We hire out mowing machines to mountain farms and communes, and repair them in our own depots.
We need a walk-behind mower for steep meadows that can also be driven by radio where nobody should walk.

1. Volume: 80 machines a year.
2. It works up, down and across slopes of up to 45 degrees. It stops and stays put when the operator lets go or the drive loses power.
3. It cuts a nominal 3 m swath at 5 km/h and leaves at most 50 mm of stubble on level ground. It travels at 8 km/h or more.
4. The cutter follows ground that tilts sideways by 10 degrees against the ground under the machine, without help from the operator.
5. From the handles, and while moving, the operator can shift weight onto the cutter and off it within 10 seconds.
6. The frame doesn't bend when the outer end of the cutter runs against a stone with 2,000 N, nor when someone leans on one handle with 400 N.
7. The cutter comes off, and the machine then takes our other implements: up to 300 kg, with the centre of mass up to 0.6 m ahead of the coupling. Their hydraulic motors take 50 l/min through flat-face couplings to ISO 16028.
8. Without the cutter the machine is at most 2.55 m wide, the road limit for our trailers. Complete, it weighs at most 650 kg dry.
9. The height of the handles can be set from at least 0.9 to 1.1 m.
10. It mows for two hours between fills.
11. Our staff change blunt cutting parts at the edge of the field with hand tools, and don't have to reset the cutter afterwards. Bearings, seals, hoses and hydraulic units are standard trade items.

---

**What a 45 degree slope asks**

At the mass limit of 650 kg, the pull down the slope is 650 × 9.81 × sin 45 = 4.5 kN. On 720 mm wheels that is 4,510 × 0.36 / 2 = 812 Nm for each side. Across the slope, the machine tips when its centre of mass stands higher than the distance from the centre line to its outermost grip on the ground. So it has to be wide and low.

Tracks would grip well, but they scuff turf when they turn and are costly to maintain in a depot. Two axles would need steering and add mass. I choose one axle with twin spiked tyres on each side, steered by speed difference. The outermost spikes stand 1.15 m from the centre line, while the engine ends 0.93 m above the ground. Width over the wheels is 2,380 mm.

**A cutter that 25.7 kW can drive**

A 3 m flail or rotary deck takes far more power and hangs a heavy rotor ahead of the axle. A single knife in fixed fingers needs little power, but it clogs and shakes. Two knives that move against each other cut without fingers, and their inertia largely cancels. Each knife weighs about 6.7 kg and sees 0.0213 m × (94 rad/s)² = 190 m/s², so one alone would shake the bar with 1.3 kN.

Sections have a pitch of 84 mm, and 35 of them make 2,940 mm. An 11.5 mm eccentric works through a rocker of 305 to 165 mm, which moves each knife by 42.5 mm and the pair by 85 mm, just over one pitch. At 900 rpm and 5 km/h the machine advances 46 mm a stroke, against cutting edges 55 mm long.

Climbing at 5 km/h takes 6.3 kW and the knives 95 Nm × 94 rad/s = 9 kW. With about 75% efficiency in the hydraulics, the engine gives 20 kW.

**Keeping the swath clear: the portal**

A bar held in its middle would have its support standing in the cut grass. I carry it by its ends. An aluminium beam of 120 × 80 × 4 mm lies across behind it, two legs reach forward, and steel posts drop to the bar. The knife drive sits at the left post. The portal is set 170 mm to the right, which takes back part of the drive's weight.

The portal rolls 12 degrees each way on a 60 mm pin in two bronze bushes. It has no motor: five skids follow the ground and hold the knives' shearing plane at 35 mm.

The stone load runs through all of this:
- Right post, at its lower bolt: 2,000 N × 0.25 m over 6,200 mm³ = 81 MPa in S235.
- Beam, beside the centre plate: it leans by 22 degrees, so 93% of 2,000 × 1.35 m acts over 51,500 mm³ and 37% over 40,900 mm³, together 73 MPa, with about 15 MPa of shear from twisting. Beside a weld, 6061-T6 yields at about 115 MPa.
- Roll pin: 2,000 × 1.75 m over 21,200 mm³ = 165 MPa in S355.

**Moving the weight: the sliding axle**

Ballast is dead mass, and on a single axle a lifting cylinder on the cutter would only tip the chassis. Instead, the chassis slides 420 mm over its axle. The part on the rails weighs about 390 kg, so the moment about the axle changes by 390 × 9.81 × 0.42 = 1.6 kNm.

A 40/22 cylinder gives 8 kN on its rod side; holding that mass at 45 degrees takes 2.7 kN. The two guiding sliders are 260 mm apart and 108 mm from the cylinder's line, so they would jam only at a friction of 260 / (2 × 108) = 1.2. The left liners float 1 mm each way, so the rails needn't be exactly parallel.

The axle beam is 100 × 100 × 4 mm S355. With the whole 650 kg on one outer wheel it sees 6.4 kN × 0.67 m over 47,300 mm³ = 90 MPa.

**Oil instead of shafts**

Gears to a sliding axle would need a telescopic shaft; hoses simply roll. Each side has a 440 cm³ radial-piston motor with a spring brake, rated at 990 Nm with a peak of 1,595 Nm. The V-twin and the pump stack both stand on the deck with vertical shafts, joined by a banded belt beneath. The 8 cm³ wheel pumps at 3,600 rpm feed about 27 l/min each, or 60 rpm and 8.2 km/h. The 18 cm³ implement pump gives about 61 l/min.

The wheel hoses turn at a radius of 95 mm under the deck, against a least radius of 90 mm, and roll in a larger loop as the axle slides.

**Stopping on the slope**

The supply of the pump and brake solenoids runs through two relays in series. Stop button, pull cord and either the dead-man lever or the radio's stop relay hold them in. When one drops, the pumps centre and the brakes close. The brakes are held open by the charge pump, not by the slide's circuit.

**Knives that come out without resetting**

Seven arms carry the lower knife and seven press on the upper one. Each upper arm rocks on a hinged block: a spring force of 476 N on a 53 mm lever gives 161 N at a nose 157 mm out. A separate lifting screw raises the arm 10 mm, so the spring's setting stays. Then the stop screw, the pinch screw and one link pin free the upper knife, and it draws out forward. The lower one follows once its own pinch screw and pin are undone and it is lifted off its arms.

**Making 80 a year**

Plate is laser-cut or plasma-cut, folded and welded; this volume pays for no press tools. Faces that must align are machined after welding: the carriage plates in one set-up, the roll bushes' seats in one pass. Beam and legs are sawn 6061 section. The hood band and console shell are vacuum-formed ASA, which needs draft and generous radii.

Two families reach real numbers. The 200 spike tips a machine make 16,000 a year, so they are cold-headed. The 14 guide arms make 1,120 a year and are investment cast, with their eyes drilled and reamed.

**Building and servicing it**

The chassis gets its rails, tanks, engine, pumps and belt first, then valves, hood and handlebar. The axle comes from below, followed by the wheels. The mowing unit is built apart; its socket drops over a steel wedge on the nose and one pin locks it. The belt guard slides back 45 mm and drops behind the axle.

**Check against the brief**

1. Volume: met by the choice of processes.
2. Slope: 2 × 990 / 0.36 = 5.5 kN of rated pull against 4.5 kN leaves 1.0 kN for rolling; the peak is 8.9 kN. With a 300 kg implement in place of the cutter, the pull comes to about 5 kN. Wheel motors of 400 cm³ would give just that and leave nothing; those of 440 cm³ leave 0.5 kN for rolling, which is little. The tail weight, longer slide and skid below may add 55 kg, and 55 × 9.81 × sin 45 = 0.4 kN, so only about 0.1 kN would then be left. Rolling on turf takes more, so the wheel motors and their pumps must be larger, unless the motors' maker allows more than the rated torque for a whole climb. Across the slope the machine stands: its centre of mass is about 0.43 m up, against 1.15 m to the outermost spikes. Facing uphill at 45 degrees the need is missed: the machine tips back, by the sum below. Rolling drag, spike grip, engine lubrication at 45 degrees and the brakes, which must hold about 900 Nm a side, or 970 Nm with those 55 kg, are to be tested.
3. Swath: nominal 3 m met with 2,940 mm of knife, 60 mm short if read literally. Stubble of 35 mm: met. The wheel motors reach 8.2 km/h, so close to the 8 asked that it has to be measured. With the spikes' tips sunk in turf it falls to 8.2 × 333 / 360 = 7.6 km/h, which only larger wheel pumps would mend.
4. Roll: met, 12 degrees. The hose clamps then come within about 25 mm of the spikes.
5. Weight shift: met, 420 mm at 75 mm/s takes 5.6 s. The auxiliary pump is sized for the 650 mm needed below: at 60 mm/s they would take 11 s, at 75 mm/s they take 8.7 s.
6. Stone: the sections above hold, the discs' bearings below don't; welds and coupling are to be tested. Handle: 400 N at the grip's end, × 0.55 m over 1,170 mm³ = 188 MPa in the S355 tube, met there; its pivot is to be tested.
7. Implements: the coupler's most loaded M12 bolt sees about 6 kN, against a proof load of 19 kN even in grade 4.6. The whole path is to be tested. The heaviest implement puts 300 × 9.81 × 0.96 = 2.8 kNm on the axle, more than the chassis balances, so it has to run on wheels or skids of its own; the buyer must say whether all do. Oil flow: met, about 61 l/min against 50.
8. Width: met, 2,380 mm. Mass: to be weighed; a piece-by-piece estimate comes to about 595 kg, or 630 kg with the tail weight below. That leaves 20 kg for the longer slide and the skid.
9. Handles: the range is spanned, but only in steps: the lowest three holes put the grips' ends at 0.84, 1.01 and 1.17 m. Whether such steps will do is to be asked of the buyer; if not, the lugs need a second row of holes, and the column a second seat for the index plunger.
10. Fuel: about 14 l gives 2.3 h at an assumed mean of 6 l/h, but only about 1.6 h at a steady 20 kW, where two hours would need 17.5 l. The mean is to be tested; above 7 l/h the tank must grow.
11. Knife change: to be tested in the field. Trade parts: the rockers turn on trade bushes in steel sleeves and cord from the roll seals the controller, so no bearing or seal is made to our drawing. The valve block is, so the need is missed there. Single NG6 subplates must replace it; their ports, the hoses between them and room for both beside the pumps have still to be worked out.

The main weakness is balance. With this cutter the machine is nose-heavy over the whole slide, and lifting the bar takes an estimated 320 N at the grips even at the best position. Moving the axle further forward would bring the spikes into the portal. A 35 kg weight on the tail plate would take off about half: 35 × 9.81 × 0.86 = 295 Nm. But with the slide at its rear end it would leave the centre of mass only (320 × 1.75 − 295) / (630 × 9.81) = 0.04 m ahead of the axle, and the machine would tip back on a rise of about 6 degrees instead of 13. So the weight has to wait for the skid below, and until then the bar stays too heavy to lift with ease.

Facing uphill at 45 degrees, the machine tips back towards the operator: even with the slide fully forward, its centre of mass lies (320 × 1.75 + 1,600) / (595 × 9.81) = 0.37 m ahead of the axle, but about 0.43 m above the ground. With the tail weight on, it would take (630 × 9.81 × 0.43 − 320 × 1.75 + 295) / ((390 + 35) × 9.81) = 0.57 m of slide just to balance. So the stroke must grow to 650 mm, with a cylinder that stands out behind the tail plate, and the tail needs a skid to catch the machine. Still to be worked out are the longer rails, the way the hoses roll over them, a mount and guard that keep the cylinder off the operator's legs, and the skid's height and load.

The discs at the bar's ends meet a stone first. A 2,000 N push in a disc's plane puts 6.2 kN on a small bearing rated at about 3.2 kN, and one straight back puts on more, so those bearings would fail. The hubs need larger ones, set further apart, and the hoop and divider that carry the discs must be calculated for the same push.

The model that follows has neither the longer slide with its skid and tail weight nor the subplates, stronger disc hubs and larger wheel pumps yet. It can't be released without them, nor before the size of the wheel motors is settled.

design.py (build123d, millimetres) builds the pieces and their assembly, and ends with product, the parts list, where each made piece names the folder of its shop programs. Its other words: bodies: what moves as one, the first standing still; joins: how the copies of a body hold; joints: a tree, each at 0 in the pose drawn; stops: copies that meet at the end of a range; loops: pins that close a linkage; couples: gears, screws, belts and cables; rolls: how it runs on the floor; cables: drawn only; order: each copy with the way it comes from, and how far; show: about six seconds of the product at work; along: threaded on before the wire is fixed; yearly: how many are made in a year; spec: the ratings, loads, sizes and flows of such a product; drives: what moves each axis; tools: tool points with their payload. Part 1 of 6:

FILE: design.py
"""Single-axle hydrostatic steep-slope mower on twin spiked wheels, with a 3 m double-knife portal bar.

The origin lies on the floor under the axle. The machine drives toward -y; +x is the operator's left.
"""
import functools
import math

from build123d import *


SIDES = (1, -1)  # left, right
UP, DOWN, LEFT, RIGHT, FRONT, BACK = (0, 0, 1), (0, 0, -1), (1, 0, 0), (-1, 0, 0), (0, -1, 0), (0, 1, 0)
PITCH = {3: 0.5, 4: 0.7, 5: 0.8, 6: 1, 8: 1.25, 10: 1.5, 12: 1.75, 14: 2, 16: 2, 20: 2.5}
CLEAR = {3: 3.4, 4: 4.5, 5: 5.5, 6: 6.6, 8: 9, 10: 11, 12: 13.5, 14: 15, 16: 17.5}

COVER_T, STAY_T, ANGLE_T, SHIELD_T, WASHER_T, RIB_T = 2, 3, 4, 1, 6, 8  # sheet and plate
BEARING_TIGHT, BUSH_TIGHT, BEAD_TIGHT = 0.01, 0.05, 1.5  # interference on the diameter
NIPPLE = 6  # grease nipples, DIN 71412 M6x1

# Wheels
WHEEL_D, WHEEL_W, OVERALL_W = 720, 380, 2380
AXLE_Z = WHEEL_D / 2
OUTER_WHEEL_X = OVERALL_W / 2 - WHEEL_W / 2
INNER_WHEEL_X = OUTER_WHEEL_X - WHEEL_W
WHEEL_TURN = {1: 18, -1: 0}
TREAD_R, TIP_H, SPIKE_ROWS, SPIKE_STEP, SIDEWALL_RINGS = 303, 27, 20, 76, (244, 268)
ROW_STEP = math.pi * WHEEL_D / SPIKE_ROWS
TIP_D, TIP_FLATS, TIP_THREAD, TIP_SHANK = 26, 22, 10, 16
BEAD_R, RIM_T, RIM_HALF = 381 / 2, 4, 172  # 15 inch bead seat
STUD_PCD, STUDS, STUD_D, SPIGOT_D = 140, 5, 14, 94  # five-stud hub
RIM_BOLT_PCD, WELL_R, VALVE_HOLE, VALVE_HOLE_Z = 270, 174, 11.5, 70
ADAPTER_T, ADAPTER_FLANGE_T, ADAPTER_D, ADAPTER_TUBE_D, ADAPTER_WALL = 10, 15, 200, 100, 4

# Axle and its slide
SLIDE = 420
BEAM_W, BEAM_WALL, BEAM_HALF = 100, 4, 405
MOTOR_FLANGE_T, MOTOR_D, MOTOR_PCD = 12, 220, 184
MOTOR_PORT_R, MOTOR_LOOP, MOTOR_PILOT, MOTOR_STUD_L = 80, 19, 44, 26  # hose studs of the loop, and of leak oil and brake
ELBOW_ON, ELBOW_OUT, ELBOW_L, ELBOW_DROOP = 13, 23, 70, 15  # the hose ends on the loop's studs
BEAM_HOLE_X, BEAM_HOLE_D = 285, 40
MOTOR_REACH = INNER_WHEEL_X - RIM_T - BEAM_HALF - MOTOR_FLANGE_T
RAIL_X, RAIL_Z, RAIL_D, RAIL_FOOT = 330, 465, 30, 8
RAIL_FROM, RAIL_LENGTH = -175, 770
RAIL_HOLES = [(30 + 142 * k, 24 if k % 2 else -24) for k in range(6)]
CARRIAGE_PLATE, CARRIAGE_T, CARRIAGE_Z = 20, 19, AXLE_Z + BEAM_W / 2  # as cut, and as faced
SLIDER_Y, SLIDER_W, SLIDER_L, SLIDER_TOP, SLIDER_GAP, LINER_D = 130, 60, 70, 34, 16, 36
SLIDER_DROP = RAIL_Z - CARRIAGE_Z - CARRIAGE_T
SLIDER_SCREWS, SLIDER_SET, SLIDER_FLOAT = [(x, y) for x in (-19, 19) for y in (-20, 20)], 2, 1  # each way, in the slots and in the left liners; the right ones, beside the ram, guide the slide
RAM_X, RAM_PIN_Y, RAM_SHUT, FORK_GAP, FORK_T, PIN_D = -222, 775, 580, 54, 10, 16  # 40/22 cylinder
RAM_PORTS, PIN_PLAY, EYE_PLAY = (55, 90), 0.8, 1
RAM_EYE_Y = RAM_PIN_Y - RAM_SHUT - SLIDE

# Chassis
DECK_Z, DECK_HALF, DECK_T, TUB_BOTTOM = 520, 280, 6, 420
NOSE_Y, NOSE_T, TAIL_Y, TAIL_T = -300, 15, 820, 8
ENGINE_X, ENGINE_Y, PUMP_Y, ENGINE_SHAFT, PUMP_SHAFT = 10, 490, 105, 28.6, 22.2
ENGINE_BOLTS = [(x, y) for x in (-60, 60) for y in (-115, 115)]
SAE_A_PILOT, SAE_A_BOLTS, SAE_B_PILOT, SAE_B_BOLTS = 82.55, 106.4, 101.6, 146  # SAE J744 A and B flanges
PUMP_FLANGE, PUMP_FLANGE_T, PUMP_PLATE_T = [(30, -60, 40), (87, -14, 14), (87, 14, 14), (30, 60, 40)], 20, 10
PUMP_TRAVEL, JACK_Y, JACK_Z, JACK_T, JACK_L = (-8, 28), 196, 12, 10, 60  # forward to tension the belt, back to fit it
PULLEY_D, PULLEY_Z, GROOVES = 140, 474, (-15, 0, 15)  # three SPA grooves
PULLEY_HALF, INCH_KEY, ENGINE_SHAFT_L, PUMP_SHAFT_L = 25, 6.35, 90, 71  # from the mounting faces; the pump's is the long shaft of SAE J744 22-1
TAPER_D, TAPER_L, TAPER_ANGLE, TAPER_SCREW = 85.7, 44.5, 4, 12.7  # taper bush 2517
GUARD_HALF, GUARD_DEPTH, GUARD_FROM, GUARD_LENGTH = 92, 89, 15, 575
BRIM_SCREWS = [(x, y) for x in (-112, 112) for y in (60, 325)]
HOSE_WAYS, HOSE_WAY_W, HOSE_WAY_HALF = [(166, 110), (-146, 40)], 50, 36  # slots in the deck
LOOP_D, LOOP_R, LOOP_X, LOOP_Z, LOOP_PITCH, LOOP_TURN_Y = 17.5, 95, 146, 445, 30, 365  # the wheels' hoses under the deck, each side of the belt
HANGER_Y, HANGER_T, LOOP_CLAMP_H, CLIP_Y, CLIP_D = 235, 6, 26, -16, 20  # where they are clamped
HARNESS_WAY, TAIL_WAY, WAY_D = (95, 715), (0, 470), 56
VALVE_AT, VALVE_SIZE, VALVE_PITCH, VALVE_H = (0, -135), (60, 150, 58), 50, 40
VALVE_SCREWS, WORK_Z, SERIES_Z, CHARGE_Z, RETURN_Z = [(-19, 25), (19, -25)], 44, 28, 20, 12
NG6_SCREWS, NG6_PT, NG6_AB, NG6_D = [(-21.5, -15.5), (19, -16.25), (19, 16.25), (-21.5, 15.5)], 10.4, 8.75, 6  # ISO 4401-03 mounting face: from above, P, A, T and B follow clockwise
NG6_PIN = (11.5, -16.25)  # its locating hole G, on the side of P
VALVE_BORE, PORT_THREAD, PORT_DEEP, FITTING_L = 9, 10, 10, 20  # ports M10x1
FILTER_AT, FILTER_SCREWS = (-215, -55), [(-20, 0), (20, 0)]
BATTERY_AT, BATTERY = (-40, 773), (181, 77, 167)
STRAP_Y, STRAP_BOLT_L, STRAP_SCREWS = 6, 175, [(s * (BATTERY[0] / 2 + 3.2), 0) for s in SIDES]
FUSE_BOX_AT, FUSE_BOX_SCREWS = (190, 787), [(-52, 0), (52, 0)]
MASTER_AT, MASTER_SCREWS = (190, 468), [(-26, 0), (26, 0)]
SOCKET_XS, SOCKET_Y, SOCKET_Z, SOCKET_THREAD, SOCKET_L = (-45, 0, 45), -268, 600, 20, 82
FERRULE_L, FERRULE_THREAD, FERRULE_STUD = 70, 18, 10

# What the engine carries, from its own foot
CLEANER_X, CLEANER_Z, CLEANER_FROM, CLEANER_LENGTH, CLEANER_D = 228, 532, -245, 265, 140
THROTTLE_Z, SHROUD_TOP, CLEANER_SEAT = 432, 375, 454
CLEANER_BAND, CLEANER_LID, RAIN_CAP_Y, LATCH_ANGLES = (110, 150), 190, 125, (-45, 135)  # along the canister
CLEANER_FOOT_SCREWS = [(146, -140), (146, -80)]
CLEANER_SCREWS = [(CLEANER_X, -140), (CLEANER_X, -80)]
SILENCER_X, SILENCER_Z, SILENCER_FROM, SILENCER_LENGTH, SILENCER_D = 312, 342, -275, 405, 132
EXHAUST_X, EXHAUST_Y, EXHAUST_Z, EXHAUST_SCREW = 258, 110, 170, 29
SHIELD_R, SHIELD_YS, SHIELD_X = 76, (-225, 80), -8

# Tanks and cooler
TANK_OUT, TANK_W, TANK_T, TANK_R, TRAY_Z, TRAY_T, TANK_TOP = -370, 180, 3, 4, 541, 4, 950
OIL_FROM, OIL_TO, FUEL_FROM, FUEL_TO = 95, 185, 455, 686
TANK_FLOOR = TRAY_Z + TRAY_T
TANK_H = TANK_TOP - TANK_FLOOR
BUFFER_XS, BUFFER_YS, BUFFER_END, BUFFER_STUD, OUTRIGGER_T = (-352, -200), (70, 704), 2, 23, 6
BUFFERS, BUFFER_Z = [(x, y) for x in BUFFER_XS for y in BUFFER_YS], DECK_Z + OUTRIGGER_T
NECK_D, BOSS_D, OIL_BOSS_D, OIL_THREAD = 50, 18, 35, 27  # ports M12x1.5 and M27x2
GAUGE_X, GAUGE_ZS = -35, (252, 379)  # level gauge with 127 mm centres
OIL_PORTS, FUEL_PORT, DRAIN_AT = [(30, 48), (64, 150)], (60, 25), (-325, 140)  # suction and return
BAFFLE_Z, BAFFLE_L, ELBOW_AXIS, ELBOW_TAIL = 100, 120, 24, 45
COOLER_Y, COOLER_Z, WINDOW = (OIL_TO + FUEL_FROM) / 2, 738, (226, 328)
COOLER_SCREWS = [(y, z) for y in (-95, 95) for z in (-178, 178)]
FAN_SCREWS = [(y, z) for y in (-105, 105) for z in (-105, 105)]
COOLER_DEPTH = 55

# Hood
FENDER_Z, FENDER_X, FENDER_T, FENDER_R = 772, 328, 3, 6
FENDER_REAR = {1: 200, -1: 88}
KNEE_INNER_Y, KNEE_OUTER_Y, KNEE_ANGLE, CHIN_ANGLE = -48, 17, 37, 30
CHEEK_FROM, CHEEK_TO = -34, 80
CHEEK_SCREWS = [(86, 72), (132, 132)]
IMPLEMENT_SOCKETS = [(262, 178), (130, 140)]
STAY_X, STAY_Y, FENDER_SCREWS = 196, -10, [(-14, 34), (14, 34)]
BAND_HALF, BAND_HALF_AT, BAND_TAPER, BAND_WALL = 160, 150, 11, 3.2
BAND_CENTRE = (190, 560)  # the band arches about this line
BAND_MIDDLE, BAND_RIM, BAND_ENDS = 49, 250, (-282, 292)  # it is drawn off its tool at this angle, and trimmed to a plane and two ends
# angle, crest radius, depth and half width of the scoop
BAND_ROWS = [(-4, 432, 2, 10), (8, 430, 2, 10), (20, 425, 2, 10), (32, 423, 5, 12), (45, 426, 24, 28), (60, 431, 34, 52), (75, 432, 34, 70), (90, 424, 24, 78), (104, 414, 18, 82)]
BAND_NUT_D = 8
RIDGES = range(27, 84, 7)
LAMP_X, LAMP_Y, LAMP_Z, LAMP_STUD, LAMP_SEAT, LAMP_VENTS = 78, 165, 992, 16, 1.6, (-20, -12, -4)

# Handlebar: in the column's frame y runs up the column and z stands on its front
PIVOT_Y, PIVOT_Z, COLUMN_ANGLE, FOLD = 895, 562, 48, (-10, 40)
COLUMN_HALF, COLUMN_DEEP, COLUMN_T, COLUMN_FROM, COLUMN_TO = 100, 40, 3, -30, 770
CLAMP_R, LUG_T, SPACER_D, PIVOT_SHOULDER = 85, 8, 25, 12
INDEX_R, INDEX_D, INDEX_STEP, INDEX_STROKE = 118, 10, 10, 10
TUBE_AT, TUBE_D, TUBE_WALL, TUBE_CORNER, TUBE_BEND, TUBE_R, TUBE_DROOP, TUBE_ARM = (735, -22), 28, 2.5, 205, 67, 84, 10, 480
SENSOR_AT, SLEEVE_AT, POD_AT, POD_L, SLEEVE_D = 135, 187, 195, 130, 33
SENSOR_SCREW_X, POD_WIRE_Z, TUBE_HOLE_X, SWITCH_SHANK = SENSOR_AT + 15, 22, -60, 20
POD_BUTTONS, POD_WHEEL, POD_TOP, POD_SCREW_X, POD_WALL, POD_BOSS = (25, 55), 97, 46, 65, 2.5, 30.5
POD_TERMINALS = POD_TOP - 16
LEVER_AT, LEVER_RISE = (486, 30), 45
CONSOLE_FROM, PAN_T, SHELL_T, STANDOFF_L = 455, 2, 3.2, 25
TERRACE = STANDOFF_L - PAN_T + SHELL_T
CONSOLE_RIM = [(165, 0), (252, 350), (170, 445)]
CONSOLE_SCREWS = [(x * s, y) for s in SIDES for x, y in ((146, 40), (214, 312))]
DISPLAY_Z, DISPLAY_SCREWS, DASH_SWITCH_X, DASH_SWITCH_ZS = -32, [(x, y) for x in (-72, 72) for y in (-42, 42)], 118, (12, -56)
LEG_WAY, LEG_WAY_D, TUBE_HOLE_D = (650, 5), 24, 10  # grommets in the column and the tube
CASE_AT, CASE, CASE_WALL = 330, (132, 196, 50), 3
CASE_SCREWS = [(x, y) for x in (-74, 74) for y in (-70, 70)]
BOARD, BOARD_T, BOARD_Z = (116, 154), 1.6, 9
BOARD_SCREWS = [(x, y) for x in (-53, 53) for y in (-72, 72)]
HARNESS_XS, HARNESS_SHELL, LEAD_XS, LEAD_SHELL = (-40, 0, 40), (25, 30, 48), (-45, -15, 15, 45), (16, 19, 36)  # thread, flats and mated length
SHELL_Z, SHELL_SHANK, HEADER_Y, HEADER_TOP = 26, 10, 62, 20
HEADER_XS = (-45, 0, 36), (-40, -15, 15, 40)  # supply, valves, machine; right grip, dash, receiver, left grip
RECEIVER_AT, RECEIVER_SCREWS = 580, [(-48, 0), (48, 0)]

# Coupler and roll joint
COUPLER_NECK = [(95, 340), (29, 508)]
COUPLER_HEAD = [(120, 340), (45, 530)]
NECK_T, COUPLER_T, YOKE_T, FRAME_T, CHANGE_T, COUPLER_PLAY = 11, 20, 10, 12, 20, 0.5
COUPLER_BOLTS = [(x * s, z) for s in SIDES for x, z in ((22, 470), (56, 385))]
COUPLER_HOLD = [(-40, 420), (40, 420), (0, 490)]  # it is screwed down here to be milled
SOCKET_OUTLINE = [(152, 335, 6), (152, 412, 30), (72, 562, 15)]
LOCK_Z, ROLL_Z, ROLL_D, ROLL_BUSH_D, ROLL_TUBE, ROLL, STOP_X, STOP_D = 362, 420, 60, 70, (85, 100), 12, 108, 32
YOKE_Y = NOSE_Y - NOSE_T - COUPLER_PLAY
CHANGE_Y = YOKE_Y - YOKE_T - FRAME_T - CHANGE_T  # front of the change plate
BUSH_FLANGE, ROLL_COLLAR = 5, (78, 10)
ROLL_TUBE_Y = CHANGE_Y - ROLL_COLLAR[1] - BUSH_FLANGE
ROLL_END_Y = ROLL_TUBE_Y - ROLL_TUBE[1] - BUSH_FLANGE - 0.5
WEB_Y, WEB_T, WEB_HALF, PAD_T, CARRIER_RIB_T, CARRIER_PLATE_T = -388, 8, 142, 20, 12, 15
PAD_SCREWS = [(x, -40) for x in (-105, -35, 35, 105)]

# Portal: its frame starts at the beam's upper rear edge and leans with the legs
PORTAL_X, PORTAL_Y, PORTAL_Z, PORTAL_TILT = -170, -455, 600, 22
PORTAL_HALF, PORTAL_DEEP, PORTAL_HIGH, PORTAL_WALL = 1480, 120, 80, 4
LEG_W, LEG_L, SPLAY, GUSSET_L = 60, 405, 12, 170
CENTRE_T, CENTRE_BOLTS, CENTRE_FLANK = 6, [(-118, -205), (118, -205)], [(120, -238), (268, -94)]
POST_HALF, POST_Y, POST_TOP, POST_BOLT_ZS, END_T = 1538, -965, 445, (285, 415), 20
SHOE_TOP, SHOE_BOTTOM, SHOE_NECK_Y, SHOE_HEEL = 442, 262, -852, (-750, 396)
LEFT_POST_X, RIGHT_POST_X = PORTAL_X + POST_HALF, PORTAL_X - POST_HALF
HOSE_CLAMP_XS, CLAMP_PAD_T = (620, 1180), 10

# Cutter bar
BAR_FRONT, BAR_W, BAR_Z, BAR_T, BAR_ENDS = -1025, 70, 30, 15, (RIGHT_POST_X - 35, 1470)
BAR_TOP, FOOT_T = BAR_Z + BAR_T, 10
POST_FOOT = BAR_TOP + FOOT_T
BLADE_PITCH, BLADE_T, BLADE_L, RIVET_X = 84, 3, 85, 25.5  # sections
RIVET_HOLE, RIVET_SINK, ARM_BUSH_D, NOSE_BUSH_D, COLLAR_T = 5.1, 8, 18, 10, 1
GUIDE_AHEAD, GUIDE_BOSS_D, GUIDE_BOSS_H, GUIDE_PIN_D, GUIDE_PIN_L = 35, 18, 7, 8, 8  # the stud of a guide section, between its cutting edges
KNIFE_Y, BACK_W, BACK_T, CUT_Z = -1065, 20, 6, 35
UPPER_BLADES = [-1626 + BLADE_PITCH * k for k in range(35)]
LOWER_BLADES = [x + BLADE_PITCH / 2 for x in UPPER_BLADES[:-1]]
UPPER_ARMS, LOWER_ARMS = UPPER_BLADES[3::5], [LOWER_BLADES[1], *LOWER_BLADES[5::5]]
ARM_L, ARM_W, ARM_SHOULDER, ARM_PLAY, HOLDER_T, HOLDER_SCREWS = 175, 16, 30, 0.2, 8, [(-20, -65), (20, -65)]
NOSE_OF_ARM_Y = KNIFE_Y - GUIDE_AHEAD
ARM_Y, HOLDER_TOP = NOSE_OF_ARM_Y + ARM_L, BAR_TOP + HOLDER_T
BLOCK_W, BLOCK_H, BLOCK_TOP, BLOCK_SHOULDER, UPPER_HOLDER_T, BLOCK_LUG_T = 25, 20, 41, 40, 6, 6  # the upper arms' hinges
HINGE_Y, HINGE_D, HINGE_HOLE, HINGE_L, SPRING_Y, SPRING_L, ADJUSTER_L = -18, 10, 10.2, 40, 35, 29.5, 60  # from the arm's pivot
LIFTER_Y, LIFTER_L, LIFTER_GAP = 56, 25, 2  # the screw that raises an upper arm for a change of knives
HEAD_X, HEAD_T, HEAD_H, HEAD_LAP, HEAD_FRONT, LUG_XS, PINCH_X, SLIT_W = 1342, 9.8, 30, 70, 15, (-13, 21), 13, 1.5
HEAD_GUIDE_X, HEAD_GUIDE_W, HEAD_GUIDE_ZS, HEAD_GUIDE_SCREWS = 1220, 30, (7, 67), [(0, 57), (0, 93)]  # the heads' guide
WEAR_PAD_D, WEAR_PAD_T, WEAR_PAD_Y, HEAD_PLAY, DOG_D, DOG_L = 16, 3, 0.7, 0.3, 7, 5
HEAD_STOP_PLAY = (2, 0.6)  # behind, where the arms draw the knives at the ends of the stroke, and in front
SKID_BOLT_X, SKID_Y, SOLE_T = 52, -997, 5
END_SKIDS, MID_SKIDS = (1360, RIGHT_POST_X + SKID_BOLT_X), LOWER_ARMS[1:6:2]
DIVIDER_T, DIVIDER_SCREWS = 3, [(-998, 110), (-998, 210)]
DIVIDER_WINDOW = (-1172, -1096, 46, 88)
SPINE_Z, SPINE_SCREW = 164, (-998, 192)  # the rib inside the divider
CHANNEL_W, CHANNEL_DEEP, CHANNEL_T = 70, 52, 5
DIVIDER_HALF = POST_HALF + CHANNEL_W / 2

# Knife drive: in its frame z runs forward from the left post along the crank
CRANK_X, CRANK_Z, POST_T, THROW, ROD_L = 1400, 175, 10, 11.5, 83
KNIFE_PORTS, KNIFE_PORT_X, KNIFE_HOSE_WAY, KNIFE_STUB = [(58, -52), (22, -90)], -88, (-0.2, 0.65, -0.73), 36
ROCKER_RISE, ROCKER_KNEE, LINK_Z, ROCKER_T, ROCKER_W = 165, -105, CUT_Z, 12, 40  # the links drive in the shearing plane
ROCKER_PIN_X = -math.sqrt(ROD_L ** 2 - THROW ** 2)
ROCKER_HOLD = (-11, 122)  # it is screwed down here to be bored
BIG_END_D, SMALL_END_D, ROCKER_EYE_D, ROD_PIN_D, ROD_BUSH_D, ROD_GAP = 85, 42, 40, 20, 23, 1.5
ROCKERS, ROCKER_PIN_D = (63, 115), 30  # rear faces: the lower knife's, the upper knife's
CRANK_BEARING_Z, CRANK_BORE, CRANK_SEAT_D, CRANK_BEARING_W = 16, 40, 75, 50
CRANK_SHOULDER, CRANK_D, MOTOR_SHAFT_D, ECCENTRIC_W = CRANK_BEARING_Z + CRANK_BEARING_W, 30, 25, 24
ECCENTRICS = [z + ROCKER_T - 1 for z in ROCKERS]
LINK_L, LINK_W, LINK_T = CRANK_X - HEAD_X, 34, 8
LINK_PIN_D, BALL_D, BALL_W, RACE_D, RACE_W = 12, 18, 10, 22, 7  # ISO 12240-1 GE12
LINK_WASHER_T = 1.6
LINK_PLANES = (ROCKERS[0] + ROCKER_T + BALL_W / 2, ROCKERS[1] - BALL_W / 2)  # the lower link lies before its rocker, the upper behind
LUG_FACES = [POST_Y - POST_T - z + BALL_W / 2 - KNIFE_Y for z in LINK_PLANES]  # from the middle of the knives to the face that each ball lies before
BIG_END_SEAT, RACE_SEAT = BIG_END_D - BEARING_TIGHT, RACE_D - 2 * BEARING_TIGHT  # bored for a press fit
GUARD_Z, GUARD_D, GUARD_WALL, GUARD_SCREWS = 400, 30, 3, [(-26, 18), (26, 18)]
GUARD_X = PORTAL_X + DIVIDER_HALF + GUARD_D / 2
GUARD_PATH = [(POST_Y - POST_T - RIB_T, GUARD_Z), (-1100, GUARD_Z), (-1420, 345), (-1500, 180), (-1350, 30), (-1200, 30)]
TIE_T, TIE_H, TIE_YS, TIE_SCREWS = 8, 40, (-1262, -1185, -1100, -955), [(-1010, 0), (-970, 0)]  # from the hoop's runner to the bar's end

# Grass-separating discs
DISC_HALF, DISC_Y, DISC_Z, DISC_TOE = 1480, -1400, 208, 20
DISC_D, DISC_T, DISC_TEETH, DISC_HOLES, DISC_HOLE_PCD, DISC_PCD = 365, 4, 11, 7, 244, 74
DISC_STANDOFF, BRACKET_T, BRACKET_HALF, BRACKET_R, TAB_T = 50, 10, 38, 23, 8
BRACKET_SCREWS, BRACKET_SET = [(-1222, DISC_Z - 19), (-1222, DISC_Z + 19)], 10  # the right disc can be set this much higher


# ---------------------------------------------------------------- sketches and features
def sin(degrees):
    return math.sin(math.radians(degrees))


def cos(degrees):
    return math.cos(math.radians(degrees))


def tan(degrees):
    return math.tan(math.radians(degrees))


def polar(r, angle):
    return (r * cos(angle), r * sin(angle))


def circle_of(d, count, start=0):
    return [polar(d / 2, start + 360 * k / count) for k in range(count)]


def moved(points, by):
    return [(x + by[0], y + by[1]) for x, y in points]


def both_sides(half):
    """A symmetric outline from its right half."""
    return [*half, *[(-p[0], *p[1:]) for p in reversed(half)]]


def spot(origin, z=UP, x=None):
    """A place with its z axis along z."""
    return Plane(origin, x_dir=x, z_dir=z).location


def facing_front(y, x=0, z=0):
    return spot((x, y, z), FRONT, LEFT)


def facing_left(x, y=0, z=0):
    return spot((x, y, z), LEFT, BACK)


def track(points, plane=Plane.XY, closed=False):
    """Lines through (x, y) or (x, y, corner radius), with an arc at each rounded corner."""
    at, corners = [plane.from_local_coords((p[0], p[1], 0)) for p in points], []
    for k, p in enumerate(points):
        if len(p) < 3 or not p[2]:
            corners.append([at[k]])
            continue
        a, b = (at[k - 1] - at[k]).normalized(), (at[(k + 1) % len(at)] - at[k]).normalized()
        half = a.get_angle(b) / 2
        corners.append([at[k] + a * (p[2] / tan(half)), at[k] + (a + b).normalized() * (p[2] / sin(half) - p[2]), at[k] + b * (p[2] / tan(half))])
    edges = []
    for k, corner in enumerate(corners):
        if len(corner) == 3:
            edges.append(Edge.make_three_point_arc(*corner))
        following = corners[(k + 1) % len(corners)][0]
        if (closed or k < len(corners) - 1) and (following - corner[-1]).length > 1e-6:
            edges.append(Edge.make_line(corner[-1], following))
    return Wire(edges)


def outline(points, plane=Plane.XY):
    """A sketch on the plane, facing the way the plane does."""
    area = sum(a[0] * b[1] - a[1] * b[0] for a, b in zip(points, [*points[1:], points[0]]))
    return Face(track(points if area > 0 else points[::-1], plane, closed=True))


def rectangle(x0, x1, y0, y1, r=0, plane=Plane.XY):
    return outline([(x0, y0, r), (x1, y0, r), (x1, y1, r), (x0, y1, r)], plane)


def disc(d, at=(0, 0), plane=Plane.XY):
    return Face(Wire.make_circle(d / 2, plane.shift_origin(plane.from_local_coords((*at, 0)))))


def slot(a, b, w, plane=Plane.XY):
    along = (Vector(*b) - Vector(*a)).normalized() * (w / 2)
    across = Vector(-along.Y, along.X)
    corners = [Vector(*a) - along - across, Vector(*b) + along - across, Vector(*b) + along + across, Vector(*a) - along + across]
    return outline([(p.X, p.Y, w / 2) for p in corners], plane)


def arc_slot(centre, r, start, end, w, plane=Plane.XY):
    def at(radius, angle, aside=0):
        return plane.from_local_coords((centre[0] + radius * cos(angle) - aside * sin(angle), centre[1] + radius * sin(angle) + aside * cos(angle), 0))
    mid, out, inner, arc = (start + end) / 2, r + w / 2, r - w / 2, Edge.make_three_point_arc
    return Face(Wire([arc(at(out, start), at(out, mid), at(out, end)), arc(at(out, end), at(r, end, w / 2), at(inner, end)),
                      arc(at(inner, end), at(inner, mid), at(inner, start)), arc(at(inner, start), at(r, start, -w / 2), at(out, start))]))


def beside(points, by):
    """The line that runs at a distance to the left of another."""
    at, line = [Vector(p[0], p[1]) for p in points], []
    ways = [(b - a).normalized() for a, b in zip(at, at[1:])]
    for k, p in enumerate(points):
        a, b = ways[max(k - 1, 0)], ways[min(k, len(ways) - 1)]
        q = at[k] + Vector(-a.Y - b.Y, a.X + b.X) * (by / (1 + a.dot(b)))
        line.append((q.X, q.Y, p[2] - by * math.copysign(1, a.cross(b).Z) if len(p) > 2 else 0))
    return line


def strip(points, t, plane=Plane.XY):
    """The section of a bent strip about its centre line."""
    return outline(beside(points, -t / 2) + beside(points, t / 2)[::-1], plane)


def bounded(plane, t, walls):
    """The largest outline on the plane whose plate, t thick, stays behind all the walls: (point, outward normal)."""
    points = [Vector(x, y) for x, y in ((-5000, -5000), (5000, -5000), (5000, 5000), (-5000, 5000))]
    for point, normal in walls:
        def past(p):
            return max((plane.from_local_coords((p.X, p.Y, z)) - Vector(point)).dot(Vector(normal)) for z in (0, t))
        kept = []
        for a, b in zip(points, [*points[1:], points[0]]):
            kept += [a] * (past(a) <= 0)
            if past(a) * past(b) < 0:
                kept.append(a + (b - a) * (past(a) / (past(a) - past(b))))
        points = kept
    return [(p.X, p.Y) for p in points]


def block(x0, x1, y0, y1, z0, z1, r=0, plane=Plane.XY, mode=Mode.ADD):
    extrude(rectangle(x0, x1, y0, y1, r, plane.offset(z0)), z1 - z0, mode=mode)


def bosses(d, points, z0, z1, plane=Plane.XY, mode=Mode.ADD):
    extrude([disc(d, p, plane.offset(z0)) for p in points], z1 - z0, mode=mode)


def boss(d, z0, z1, plane=Plane.XY):
    bosses(d, [(0, 0)], z0, z1, plane)


def holes(d, points=((0, 0),), z0=-1, z1=30, plane=Plane.XY):
    bosses(d, points, z0, z1, plane, Mode.SUBTRACT)


def cut_out(sketch, depth=30):
    extrude(sketch, depth, both=True, mode=Mode.SUBTRACT)


def turned(profile, plane=Plane.XY, mode=Mode.ADD):
    """Revolves a half section (radius, height) about the plane's z axis."""
    revolve(outline(profile, Plane(plane.origin, x_dir=plane.x_dir, z_dir=-plane.y_dir)), Axis(plane.origin, plane.z_dir), mode=mode)


def blind(d, depth, points, plane):
    """Drilled holes into the plane, with the drill's point."""
    for p in points:
        turned([(0, 0), (d / 2, 0), (d / 2, -depth), (0, -depth - d / 2 / tan(59))], Plane(plane.location * Pos(*p)), Mode.SUBTRACT)


def tapped(size, depth, points, plane):
    """Blind threads into the plane, drilled three pitches deeper."""
    blind(round(size - PITCH[size] + 0.01, 1), depth + 3 * PITCH[size], points, plane)
    holes(size, points, -depth, 0, plane)


def fold(plane, a, b, angle, t, r):
    """Bends the sheet on the plane along its edge a to b (anticlockwise), upward if positive. Gives the plane of the next leg: origin at b, x toward a."""
    a, b = (plane.from_local_coords((p[0], p[1], 0)) for p in (a, b))
    way, up = (a - b).normalized(), plane.z_dir
    axis = Axis(b + up * (t + r if angle > 0 else -r), way * math.copysign(1, angle))
    revolve(Face(Wire.make_polygon([a, b, b + up * t, a + up * t])), axis, abs(angle))
    return Plane(axis.position + (b - axis.position).rotate(Axis((0, 0, 0), axis.direction), abs(angle)), x_dir=way, z_dir=up.rotate(Axis((0, 0, 0), axis.direction), abs(angle)))


def flange(plane, a, b, angle, t, r, height, corner=4):
    leg, length = fold(plane, a, b, angle, t, r), math.dist(a[:2], b[:2])
    extrude(outline([(0, 0), (length, 0), (length, height, corner), (0, height, corner)], leg), t)
    return leg


def between(a, b, start, end):
    """The part of an edge that is left when start and end are taken off."""
    way = (Vector(*b[:2]) - Vector(*a[:2])).normalized()
    return (a[0] + way.X * start, a[1] + way.Y * start), (b[0] - way.X * end, b[1] - way.Y * end)


def box_section(w, h, wall, x0, x1):
    """Hollow section along x."""
    block(-w / 2, w / 2, -h / 2, h / 2, x0, x1, 1.5 * wall, Plane.YZ)
    block(wall - w / 2, w / 2 - wall, wall - h / 2, h / 2 - wall, x0, x1, wall / 2, Plane.YZ, Mode.SUBTRACT)


def pipe(points, d, plane, bore=0):
    path = track(points, plane)
    start = Plane(path @ 0, z_dir=path % 0)
    sweep(Face(Wire.make_circle(d / 2, start), [Wire.make_circle(bore / 2, start)] if bore else []), path)


def hexagon(flats, z0, z1, plane=Plane.XY, mode=Mode.ADD):
    extrude(outline(circle_of(flats / cos(30), 6), plane.offset(z0)), z1 - z0, mode=mode)


def ring(bore, d, length, edge=0):
    with BuildPart() as p:
        boss(d, 0, length)
        holes(bore, z1=length)
        if edge:
            chamfer(p.edges().filter_by(GeomType.CIRCLE), edge)
    return p.part


def flanged_bush(bore, d, length, flange_d, flange_t):
    """The flange lies under z = 0; the outside is oversize, to be pressed into d."""
    r = (d + BUSH_TIGHT) / 2
    with BuildPart() as p:
        turned([(bore / 2, -flange_t), (flange_d / 2, -flange_t), (flange_d / 2, 0), (r, 0), (r, length - 0.5), (d / 2 - 0.3, length), (bore / 2, length)])
    return p.part


def circlip(bore, d, t):
    with BuildPart() as p:
        boss(d, 0, t)
        holes(bore)
        cut_out(rectangle(0, d, -d / 12, d / 12))
    return p.part


# ---------------------------------------------------------------- standard parts
FLATS = {5: 8, 6: 10, 8: 13, 10: 16, 12: 18, 14: 21, 16: 24}
CAP_HEAD = {3: 5.5, 4: 7, 5: 8.5, 6: 10, 8: 13, 10: 16, 12: 18}
KEY = {3: 2.5, 4: 3, 5: 4, 6: 5, 8: 6, 10: 8, 12: 10}
HEX_HEAD = {6: 4, 8: 5.3, 10: 6.4, 12: 7.5, 14: 8.8, 16: 10}
BUTTON_HEAD = {5: (9.5, 3), 6: (10.5, 4), 8: (14, 5), 10: (17.5, 6)}
NUT = {5: 4.7, 6: 5.2, 8: 6.8, 10: 8.4, 14: 12.8}
WASHER = {10: (10.5, 20, 2), 12: (13, 24, 2.5), 16: (17, 30, 3)}
INSERT_WALL = 0.5


@functools.cache
def standard(name):
    kind, size = name.split()
    d, length = [*(float(v) for v in size.lstrip("M").split("x")), 0][:2]
    with BuildPart() as p:
        if kind in ("ISO4762", "ISO4017", "ISO7380"):
            lead = min(0.12 * d, 0.6)
            turned([(0, -length), (d / 2 - lead, -length), (d / 2, lead - length), (d / 2, 0), (0, 0)])
        if kind == "ISO4762":
            turned([(0, 0), (CAP_HEAD[d] / 2, 0), (CAP_HEAD[d] / 2, 0.9 * d), (CAP_HEAD[d] / 2 - 0.09 * d, d), (0, d)])
            hexagon(KEY[d], 0.45 * d, d, mode=Mode.SUBTRACT)
        elif kind == "ISO4017":
            hexagon(FLATS[d], 0, HEX_HEAD[d])
        elif kind == "ISO7380":
            head, key = BUTTON_HEAD[d]
            turned([(0, 0), (head / 2, 0), (head / 2, 0.1 * d), (0.42 * head, 0.33 * d), (0.21 * head + 0.5, 0.55 * d), (0, 0.55 * d)])
            hexagon(key, 0.2 * d, d, mode=Mode.SUBTRACT)
        elif kind in ("ISO4032", "ISO7040"):
            hexagon(FLATS[d], 0, NUT[d])
            if kind == "ISO7040":
                turned([(0, NUT[d]), (0.47 * FLATS[d], NUT[d]), (0.4 * FLATS[d], NUT[d] + 0.3 * d), (0, NUT[d] + 0.3 * d)])
            holes(d)
        elif kind == "ISO4035":
            hexagon(FLATS[d], 0, d / 2)
            holes(d)
        elif kind == "ISO7089":
            add(ring(*WASHER[d]))
        elif kind == "ISO4026":
            boss(d, -length, 0)
            hexagon(d / 2, -d / 2, 0, mode=Mode.SUBTRACT)
        elif kind == "ROD":
            boss(d, -length, 0)
        elif kind == "ISO2338":
            boss(d, 0, length)
            chamfer(p.edges().filter_by(GeomType.CIRCLE), d / 10)
        elif kind == "INSERT":
            boss(d + 2 * INSERT_WALL, -length, 0)
            holes(d, z0=-length)
        elif kind == "STANDOFF":
            add(ring(d, 7.1, length))
        elif kind == "DIN6799":
            add(ring(d, 23, 1.3))
            cut_out(rectangle(0, 12, -5, 5))
    return p.part


def shoulder_screw(d, length, thread, thread_length):
    """The head, as in ISO 7379, stands on z = 0."""
    with BuildPart() as p:
        turned([(0, -length - thread_length), (thread / 2, -length - thread_length), (thread / 2, -length), (d / 2 - 0.02, -length), (d / 2 - 0.02, 0), (12, 0), (12, 10), (11, 11), (0, 11)])
        hexagon(8, 5, 11, mode=Mode.SUBTRACT)
    return p.part


def make_grease_nipple():
    """Its taper thread is drawn straight"""
    with BuildPart() as p:
        turned([(0, -5), (NIPPLE / 2, -5), (NIPPLE / 2, 0.5), (2.4, 3.5), (2.4, 5.5), (3.25, 7.5), (2, 10), (0, 10)])
        hexagon(7, 0.5, 3.5)
    return p.part


# ---------------------------------------------------------------- wheels
def spike_seats():
    """Where the tips sit on the cones: rows of three and of two in turn."""
    return [spot((*polar(AXLE_Z - TIP_H, 360 * row / SPIKE_ROWS), SPIKE_STEP * k), (*polar(1, 360 * row / SPIKE_ROWS), 0), UP)
            for row in range(SPIKE_ROWS) for k in ((-1, 1) if row % 2 else (-2, 0, 2))]


def make_tyre():
    """Its wired beads are tight on their seats, and the tube's 0.8 bar presses them against the rim's flanges."""
    side, bead = WHEEL_W / 2, BEAD_R - BEAD_TIGHT / 2
    rings = [q for r in SIDEWALL_RINGS for q in ((r - 1.5, side), (r, side - 1), (r + 1.5, side))]
    outer = [(bead, 152), (bead, RIM_HALF, 9), (211, RIM_HALF), (214, 183), (228, side, 40), *rings, (280, side, 40), (TREAD_R, 184, 14), (TREAD_R, 1.5), (TREAD_R + 1.2, 0.8)]  # with the mould's seam
    inner = [(TREAD_R - 10, 172, 12), (270, 180, 20), (232, 180, 20), (204, 152)]
    with BuildPart() as cone:
        turned([(5, 0), (14, 0), (19, -20, 14), (31, -31), (31, -36), (0, -36), (0, -TIP_SHANK - 4), (5, -TIP_SHANK - 4)])
    with BuildPart() as p:
        turned([*outer, *[(q[0], -q[1], *q[2:]) for q in outer[::-1]], *[(q[0], -q[1], *q[2:]) for q in inner[::-1]], *inner])
        with Locations(*spike_seats()):
            add(cone.part)
    return p.part


TIP_PROFILE = [(0, -TIP_SHANK), (TIP_THREAD / 2, -TIP_SHANK), (TIP_THREAD / 2, 0), (TIP_D / 2, 0), (TIP_D / 2, 3), (3.8, TIP_H - 1), (3, TIP_H), (0, TIP_H)]


def make_spike_tip():
    with BuildPart() as p:
        turned(TIP_PROFILE)
        block(-TIP_D, TIP_D, -TIP_FLATS / 2, TIP_FLATS / 2, -TIP_SHANK, TIP_H, mode=Mode.INTERSECT)  # spanner flats
    return p.part


RIM_LINE = [(SPIGOT_D / 2, RIM_T / 2), (WELL_R, RIM_T / 2, 16), (WELL_R, 122, 10), (BEAD_R - RIM_T / 2, 138, 10), (BEAD_R - RIM_T / 2, RIM_HALF + RIM_T / 2, 10), (208, RIM_HALF + RIM_T / 2)]


def make_rim_half():
    """Two of these, back to back, clamp the tyre's beads."""
    with BuildPart() as p:
        revolve(strip(RIM_LINE, RIM_T, Plane.XZ), Axis.Z)
        holes(CLEAR[STUD_D], circle_of(STUD_PCD, STUDS), z1=RIM_T)
        holes(CLEAR[8], circle_of(RIM_BOLT_PCD, STUDS, 36), z1=RIM_T)
        holes(VALVE_HOLE, [(0, VALVE_HOLE_Z)], WELL_R - RIM_T, WELL_R + RIM_T, Plane.YZ)
    return p.part


def make_tyre_valve():
    """TR13 stem, pointing down from the air side of the rim's well; the tube behind it is left out"""
    neck = (VALVE_HOLE + 0.4) / 2
    with BuildPart() as p:
        turned([(0, 3), (9, 3), (9, 0), (neck, 0), (neck, -10), (4, -22), (4, -36), (0, -36)])
    return p.part


def make_adapter_foot():
    with BuildPart() as p:
        boss(ADAPTER_D - 24, 0, ADAPTER_T)
        holes(SPIGOT_D)
        holes(CLEAR[STUD_D], circle_of(STUD_PCD, STUDS))
    return p.part


def make_adapter_tube():
    return ring(ADAPTER_TUBE_D - 2 * ADAPTER_WALL, ADAPTER_TUBE_D, WHEEL_W - 2 * RIM_T - ADAPTER_T - ADAPTER_FLANGE_T)


def make_adapter_flange():
    with BuildPart() as p:
        boss(ADAPTER_D, 0, ADAPTER_FLANGE_T)
        holes(50)
        holes(STUD_D, circle_of(STUD_PCD, STUDS, 36))
        holes(33, circle_of(STUD_PCD, STUDS))  # lets a socket through to the inner nuts
    return p.part


def make_adapter_pilot():
    """Welded on along its bore only, where the flange leaves an 8 mm land, so that the rim seats clean."""
    return ring(66, SPIGOT_D - 0.5, ADAPTER_T)


def make_wheel_ring():
    """Spreads the outer wheel's bolts over the aluminium rim"""
    with BuildPart() as p:
        boss(ADAPTER_D - 24, 0, WASHER_T)
        holes(SPIGOT_D + 0.5)
        holes(CLEAR[STUD_D], circle_of(STUD_PCD, STUDS))
    return p.part


def make_wheel_motor():
    with BuildPart() as p:
        turned([(0, 0), (MOTOR_D / 2, 0), (MOTOR_D / 2, 50), (104, 52), (104, 60), (MOTOR_D / 2, 62), (MOTOR_D / 2, 112, 8), (72, 126, 8), (62, 176), (30, 176), (30, 90), (0, 90)])
        holes(16, circle_of(MOTOR_PCD, 4, 45), 0, 26)
        for y, flats, d in ((MOTOR_LOOP, 22, 18), (MOTOR_PILOT, 14, 12)):  # hose studs, which stand out of the flange
            for s in SIDES:
                hexagon(flats, -8, 0, Plane((MOTOR_PORT_R, s * y, 0)))
                boss(d, -MOTOR_STUD_L, -8, Plane((MOTOR_PORT_R, s * y, 0)))
    return p.part


def make_motor_elbow():
    """Its swivel nut reaches over the stud, whose tip is on z = 0; the hose leaves along x."""
    along = Plane.YZ.shift_origin((0, 0, ELBOW_OUT))
    with BuildPart() as p:
        hexagon(22, -ELBOW_ON, 4)
        boss(15, 4, ELBOW_OUT + 8)
        turned([(0, 0), (7, 0), (7, 28), (11, 30), (11, ELBOW_L), (0, ELBOW_L)], along)
        holes(18, z0=-ELBOW_ON, z1=0)
        holes(9, z0=0, z1=ELBOW_OUT + 5)
        holes(9, z0=0, z1=ELBOW_L, plane=along)
    return p.part


def make_wheel_hub():
    with BuildPart() as p:
        turned([(0, 90), (29.95, 90), (29.95, 177), (88, 181), (88, MOTOR_REACH), (SPIGOT_D / 2 - 0.2, MOTOR_REACH), (SPIGOT_D / 2 - 0.2, MOTOR_REACH + 14), (45, MOTOR_REACH + 16), (0, MOTOR_REACH + 16)])
        bosses(STUD_D, circle_of(STUD_PCD, STUDS), MOTOR_REACH, MOTOR_REACH + 36)
    return p.part


# ---------------------------------------------------------------- axle and slide
def make_axle_beam():
    with BuildPart() as p:
        box_section(BEAM_W, BEAM_W, BEAM_WALL, -BEAM_HALF, BEAM_HALF)
        holes(BEAM_HOLE_D, [(s * BEAM_HOLE_X, 0) for s in SIDES], 0, BEAM_W, Plane.XZ)
    return p.part


def make_motor_flange():
    with BuildPart() as p:
        boss(MOTOR_D, 0, MOTOR_FLANGE_T)
        holes(84)
        holes(CLEAR[16], circle_of(MOTOR_PCD, 4, 45))
        for y, w in ((MOTOR_LOOP, 28), (MOTOR_PILOT, 18)):
            cut_out(slot((MOTOR_PORT_R, -y), (MOTOR_PORT_R, y), w))
    return p.part


CARRIAGE_SLOTS = [((x - SLIDER_SET, y), (x + SLIDER_SET, y)) for s in SIDES for x, y in moved(SLIDER_SCREWS, (0, s * SLIDER_Y))]


def make_carriage_plate(finished=True):
    """Both are faced in one plane on the welded axle. The sliders are tightened in the slots once they have found the rails."""
    with BuildPart() as p:
        block(-35, 35, -SLIDER_Y - 38, SLIDER_Y + 38, 0, CARRIAGE_T if finished else CARRIAGE_PLATE, 10)
        for ends in CARRIAGE_SLOTS * finished:
            cut_out(slot(*ends, CLEAR[10]))
    return p.part


def make_ram_arm():
    """Reaches from the axle beam up into the chassis."""
    half, eye = BEAM_W / 2, (RAM_EYE_Y, RAIL_Z - AXLE_Z)
    with BuildPart() as p:
        extrude(outline([(-half, -42), (-half, half), (44, half), (44, 72, 8), (eye[0] + 10, eye[1] + 28, 40), (eye[0] - 28, eye[1] + 28, 24), (eye[0] - 28, eye[1] - 24, 24), (-half - 20, -42, 15)]), FORK_T)
        holes(PIN_D + 0.3, [eye])
        cut_out(outline([(-195, 90, 6), (-72, 66, 10), (-72, 2, 10)]))
    return p.part


def make_ram_lug():
    with BuildPart() as p:
        extrude(outline([(TAIL_Y - RAM_PIN_Y, -40), (TAIL_Y - RAM_PIN_Y, 40), (-28, 24, 20), (-28, -24, 20)]), FORK_T)
        holes(PIN_D + 0.3)
    return p.part


def clevis_pin(grip):
    """The head stands on z = 0; a DIN 6799 12 clip lies just past the grip."""
    r, groove = PIN_D / 2, -grip - PIN_PLAY
    with BuildPart() as p:
        turned([(0, 4), (11.5, 4), (12, 3.5), (12, 0), (r, 0), (r, groove), (6, groove), (6, groove - 1.35), (r, groove - 1.35), (r, groove - 3.5), (r - 1, groove - 4.5), (0, groove - 4.5)])
    return p.part

RAM_GRIP, LOCK_GRIP = FORK_GAP + 2 * FORK_T, NOSE_Y - CHANGE_Y


def make_ram_pin():
    return clevis_pin(RAM_GRIP)


def make_lock_pin():
    return clevis_pin(LOCK_GRIP)


def make_ram_barrel():
    """Along z from the rear eye, whose pin lies along x."""
    with BuildPart() as p:
        turned([(0, 18), (25, 22), (25, RAM_SHUT - 32), (0, RAM_SHUT - 32)])
        boss(40, EYE_PLAY - FORK_GAP / 2, FORK_GAP / 2 - EYE_PLAY, Plane.YZ)
        bosses(22, [(0, z) for z in RAM_PORTS], 0, 36, Plane.YZ)
        bosses(10, [(0, 28)], RAM_PORTS[1], RAM_SHUT - 80)  # line to the rod side
        holes(PIN_D + 0.1, z0=-40, z1=40, plane=Plane.YZ)
        holes(22.1, z0=RAM_SHUT - 100, z1=RAM_SHUT)
        holes(40, z0=RAM_SHUT - 100 - SLIDE - 25, z1=RAM_SHUT - 100)
    return p.part


def make_ram_rod():
    eye = Plane.YZ.shift_origin((0, 0, RAM_SHUT + SLIDE))
    with BuildPart() as p:
        boss(39.9, RAM_SHUT - 125, RAM_SHUT - 100)
        boss(22, RAM_SHUT - 100, RAM_SHUT + SLIDE - 12)
        boss(40, EYE_PLAY - FORK_GAP / 2, FORK_GAP / 2 - EYE_PLAY, eye)
        holes(PIN_D + 0.1, z0=-40, z1=40, plane=eye)
    return p.part


def make_rail():
    """Extruded along x; the round runs on the axis, the foot lies at -z."""
    foot = DECK_HALF - RAIL_X
    with BuildPart() as p:
        extrude(outline(both_sides([(37, foot, 1), (37, foot + RAIL_FOOT, 1), (5, foot + RAIL_FOOT, 5), (5, 0)]), Plane.YZ), RAIL_LENGTH)
        boss(RAIL_D, 0, RAIL_LENGTH, Plane.YZ)
        holes(14, z0=0, z1=RAIL_LENGTH, plane=Plane.YZ)
        holes(CLEAR[8], RAIL_HOLES, foot, foot + RAIL_FOOT)
    return p.part


def make_slider():
    """The bore lies along y and opens toward -x."""
    half = SLIDER_W / 2
    with BuildPart() as p:
        extrude(rectangle(-half, half, -SLIDER_DROP, SLIDER_TOP, plane=Plane.XZ), SLIDER_L / 2, both=True)
        holes(LINER_D, z0=-SLIDER_L, z1=SLIDER_L, plane=Plane.XZ)
        cut_out(rectangle(-half, 0, -SLIDER_GAP / 2, SLIDER_GAP / 2, plane=Plane.XZ), SLIDER_L)
        holes(6, z0=0, z1=SLIDER_TOP)  # for the screw that pins the liner
        tapped(10, 16, SLIDER_SCREWS, Plane((0, 0, -SLIDER_DROP), x_dir=LEFT, z_dir=DOWN))
    return p.part


def liner(play):
    """The bore is a slot if it is to float."""
    bore = RAIL_D + 0.3
    with BuildPart() as p:
        boss(LINER_D + 0.08, -SLIDER_L / 2, SLIDER_L / 2, Plane.XZ)
        cut_out(slot((-play, 0), (play, 0), bore, Plane.XZ) if play else disc(bore, plane=Plane.XZ), SLIDER_L)
        holes(3, [polar(bore / 2 - 0.5, angle) for angle in (-115, -50, 50, 115)], -SLIDER_L, SLIDER_L, Plane.XZ)  # dirt grooves
        holes(6.2, z0=0)
        cut_out(rectangle(-LINER_D, 0, -SLIDER_GAP / 2, SLIDER_GAP / 2, plane=Plane.XZ), SLIDER_L)
    return p.part


def make_slider_liner():
    return liner(0)


def make_floating_liner():
    return liner(SLIDER_FLOAT)


# ---------------------------------------------------------------- chassis
def channel(half, depth, t, r, y0, y1):
    """A folded channel along y, its web's outside on z = 0 and its legs down."""
    web = Plane.XY.offset(-t)
    edge = half - t - r
    block(-edge, edge, y0, y1, -t, 0)
    return [flange(web, (s * edge, a), (s * edge, b), -90, t, r, depth - t - r, 0) for s, a, b in ((1, y0, y1), (-1, y1, y0))]


def make_chassis_tub():
    through = dict(z0=-DECK_T, z1=0)
    with BuildPart() as p:
        channel(DECK_HALF, DECK_Z - TUB_BOTTOM, DECK_T, 6, NOSE_Y, TAIL_Y)
        holes(70, [(ENGINE_X, ENGINE_Y)], **through)
        holes(CLEAR[10], moved(ENGINE_BOLTS, (ENGINE_X, ENGINE_Y)), **through)
        for x, w in ((0, SAE_B_PILOT + 0.5), (-SAE_B_BOLTS / 2, CLEAR[12]), (SAE_B_BOLTS / 2, CLEAR[12])):
            cut_out(slot(*[(ENGINE_X + x, PUMP_Y + y) for y in PUMP_TRAVEL], w))
        for x, y in HOSE_WAYS:
            cut_out(slot((x, y - HOSE_WAY_HALF), (x, y + HOSE_WAY_HALF), HOSE_WAY_W))
        holes(WAY_D, [HARNESS_WAY], **through)
        holes(CLEAR[8], moved(VALVE_SCREWS, VALVE_AT) + moved(FILTER_SCREWS, FILTER_AT) + BUFFERS[2:], **through)
        feet = [(s * fender_foot_screw().X, fender_foot_screw().Y) for s in SIDES]
        holes(6, feet + moved(BRIM_SCREWS, (ENGINE_X, 0)) + moved(STRAP_SCREWS, (BATTERY_AT[0], BATTERY_AT[1] + STRAP_Y)) + moved(FUSE_BOX_SCREWS, FUSE_BOX_AT), **through)
        for s in SIDES:
            holes(CLEAR[8], [(RAIL_FROM + y, RAIL_Z - DECK_Z + s * z) for y, z in RAIL_HOLES], *sorted((s * (DECK_HALF - DECK_T), s * DECK_HALF)), Plane.YZ)
    return p.part


def make_nose_plate():
    with BuildPart() as p:
        extrude(outline(both_sides([(135, 335, 12), (185, TUB_BOTTOM, 20), (DECK_HALF, TUB_BOTTOM, 4), (DECK_HALF, DECK_Z, 12), (100, DECK_Z, 10), (75, 560, 10)])), NOSE_T)
        holes(CLEAR[12], COUPLER_BOLTS)
        holes(PIN_D + 0.5, [(0, LOCK_Z)])
        holes(56, [(0, ROLL_Z)])  # lightening, closed by the coupler
    return p.part


def make_tail_plate():
    with BuildPart() as p:
        extrude(outline(both_sides([(DECK_HALF, TUB_BOTTOM, 4), (DECK_HALF, DECK_Z, 12), (150, DECK_Z, 15), (122, 615, 10)])), TAIL_T)
        holes(32, [MASTER_AT])
        holes(5, moved(MASTER_SCREWS, MASTER_AT))
        holes(WAY_D, [TAIL_WAY])  # the harness leaves for the column
    return p.part


def make_column_lug():
    """About the handlebar's pivot, and welded on with the column between the pair. The index pin holds in the holes; the clamp lever's stud stops at the ends of the slot."""
    tail = TAIL_Y + TAIL_T - PIVOT_Y
    with BuildPart() as p:
        extrude(outline([(tail, -75), (20, -50, 30), (135, 54, 30), (82, 122, 60), (-18, 138, 20), (tail, 48)]), LUG_T)
        holes(INDEX_D + 0.6, [polar(INDEX_R, COLUMN_ANGLE + a) for a in range(FOLD[0], FOLD[1] + 1, INDEX_STEP)])
        holes(16.2)
        cut_out(arc_slot((0, 0), CLAMP_R, COLUMN_ANGLE + FOLD[0], COLUMN_ANGLE + FOLD[1], 12.4))
    return p.part


def make_outrigger():
    """Welded across the deck's edge, so that the tanks stand between their buffers."""
    with BuildPart() as p:
        block(BUFFER_XS[0] - 18, BUFFER_XS[1] + 18, -22, 22, 0, OUTRIGGER_T, 10)
        holes(CLEAR[8], [(x, 0) for x in BUFFER_XS])
    return p.part


def make_jack_lug():
    """Its screw pushes the pumps away from the engine."""
    with BuildPart() as p:
        extrude(outline(both_sides([(30, 0), (16, 2 * JACK_Z + 4, 8)])), JACK_T)
        holes(10, [(0, JACK_Z)])
    return p.part


def make_pump_plate():
    """Slides under the deck on the pump's pilot, and takes its two screws from above."""
    with BuildPart() as p:
        extrude(outline(both_sides(PUMP_FLANGE)), PUMP_PLATE_T)
        holes(SAE_B_PILOT + 0.5)
        holes(12, circle_of(SAE_B_BOLTS, 2))
    return p.part


def angle_bracket(half, height, reach, t, r):
    """A web that stands on z = 0 at y = 0 to t, with a shelf toward +y."""
    extrude(strip([(t / 2, 0), (t / 2, height - t / 2, r + t / 2), (reach, height - t / 2)], t, Plane.YZ), half, both=True)


def make_hood_stay():
    with BuildPart() as p:
        angle_bracket(26, FENDER_Z - FENDER_T - DECK_Z, 46, STAY_T, 4)
        holes(CLEAR[6], FENDER_SCREWS, 0, 300)
    return p.part


def make_socket_bracket():
    with BuildPart() as p:
        angle_bracket(70, SOCKET_Z - DECK_Z, SOCKET_Y - NOSE_Y + 20, ANGLE_T, 4)
        holes(SOCKET_THREAD + 0.5, [(x, SOCKET_Y - NOSE_Y) for x in SOCKET_XS], 0, 100)
    return p.part


def make_coupling_socket():
    """Flat-face coupling to ISO 16028, with a bulkhead thread."""
    with BuildPart() as p:
        turned([(0, -26), (SOCKET_THREAD / 2, -26), (SOCKET_THREAD / 2, 0), (13, 0), (13, 24), (16, 26), (16, 40), (15, 41), (16, 42), (16, 58), (13, 60), (13, SOCKET_L - 1), (12, SOCKET_L), (0, SOCKET_L)])
        hexagon(27, 0, 12)
        holes(FERRULE_THREAD, z0=SOCKET_L - FERRULE_STUD - 3, z1=SOCKET_L)
    return p.part


def make_hose_ferrule():
    """A swivel stud and the sleeve that is crimped on the hose."""
    r = FERRULE_THREAD / 2
    crimps = [q for z in range(28, FERRULE_L - 8, 12) for q in ((14.5, z), (13.8, z + 2), (14.5, z + 4))]
    with BuildPart() as p:
        turned([(6.5, -FERRULE_STUD), (r, -FERRULE_STUD), (r, 0), (10, 0), (10, 18), (14.5, 20), *crimps, (14.5, FERRULE_L), (6.5, FERRULE_L)])
        hexagon(27, 0, 13)
        holes(13)
    return p.part


def make_bulkhead_nut():
    with BuildPart() as p:
        hexagon(27, 0, 8)
        holes(SOCKET_THREAD)
    return p.part


def make_belt_guard():
    """A hat section along y, its brims on z = 0. Its front end stays on the deck, so it comes off rearward past the axle; the belt's tension is gauged through the slots."""
    t, mid, span = COVER_T, 3 + COVER_T / 2, (ENGINE_Y + PUMP_Y) / 2
    with BuildPart() as p:
        line = both_sides([(124, t / 2), (GUARD_HALF - t / 2, t / 2, mid), (GUARD_HALF - t / 2, GUARD_DEPTH - t / 2, mid)])
        extrude(strip(line, t, Plane.XZ.offset(-GUARD_FROM)), GUARD_LENGTH, dir=BACK)
        holes(CLEAR[6], BRIM_SCREWS)
        cut_out(slot((span - 25, DECK_Z - DECK_T - PULLEY_Z - GROOVES[-1]), (span + 25, DECK_Z - DECK_T - PULLEY_Z - GROOVES[-1]), 8, Plane.YZ), GUARD_HALF)
    return p.part


def make_guard_end():
    """Closes an end of the belt guard."""
    half = GUARD_HALF - COVER_T - 0.2
    with BuildPart() as p:
        extrude(outline(both_sides([(half, 0), (half, GUARD_DEPTH - COVER_T, 3.2)])), COVER_T)
    return p.part
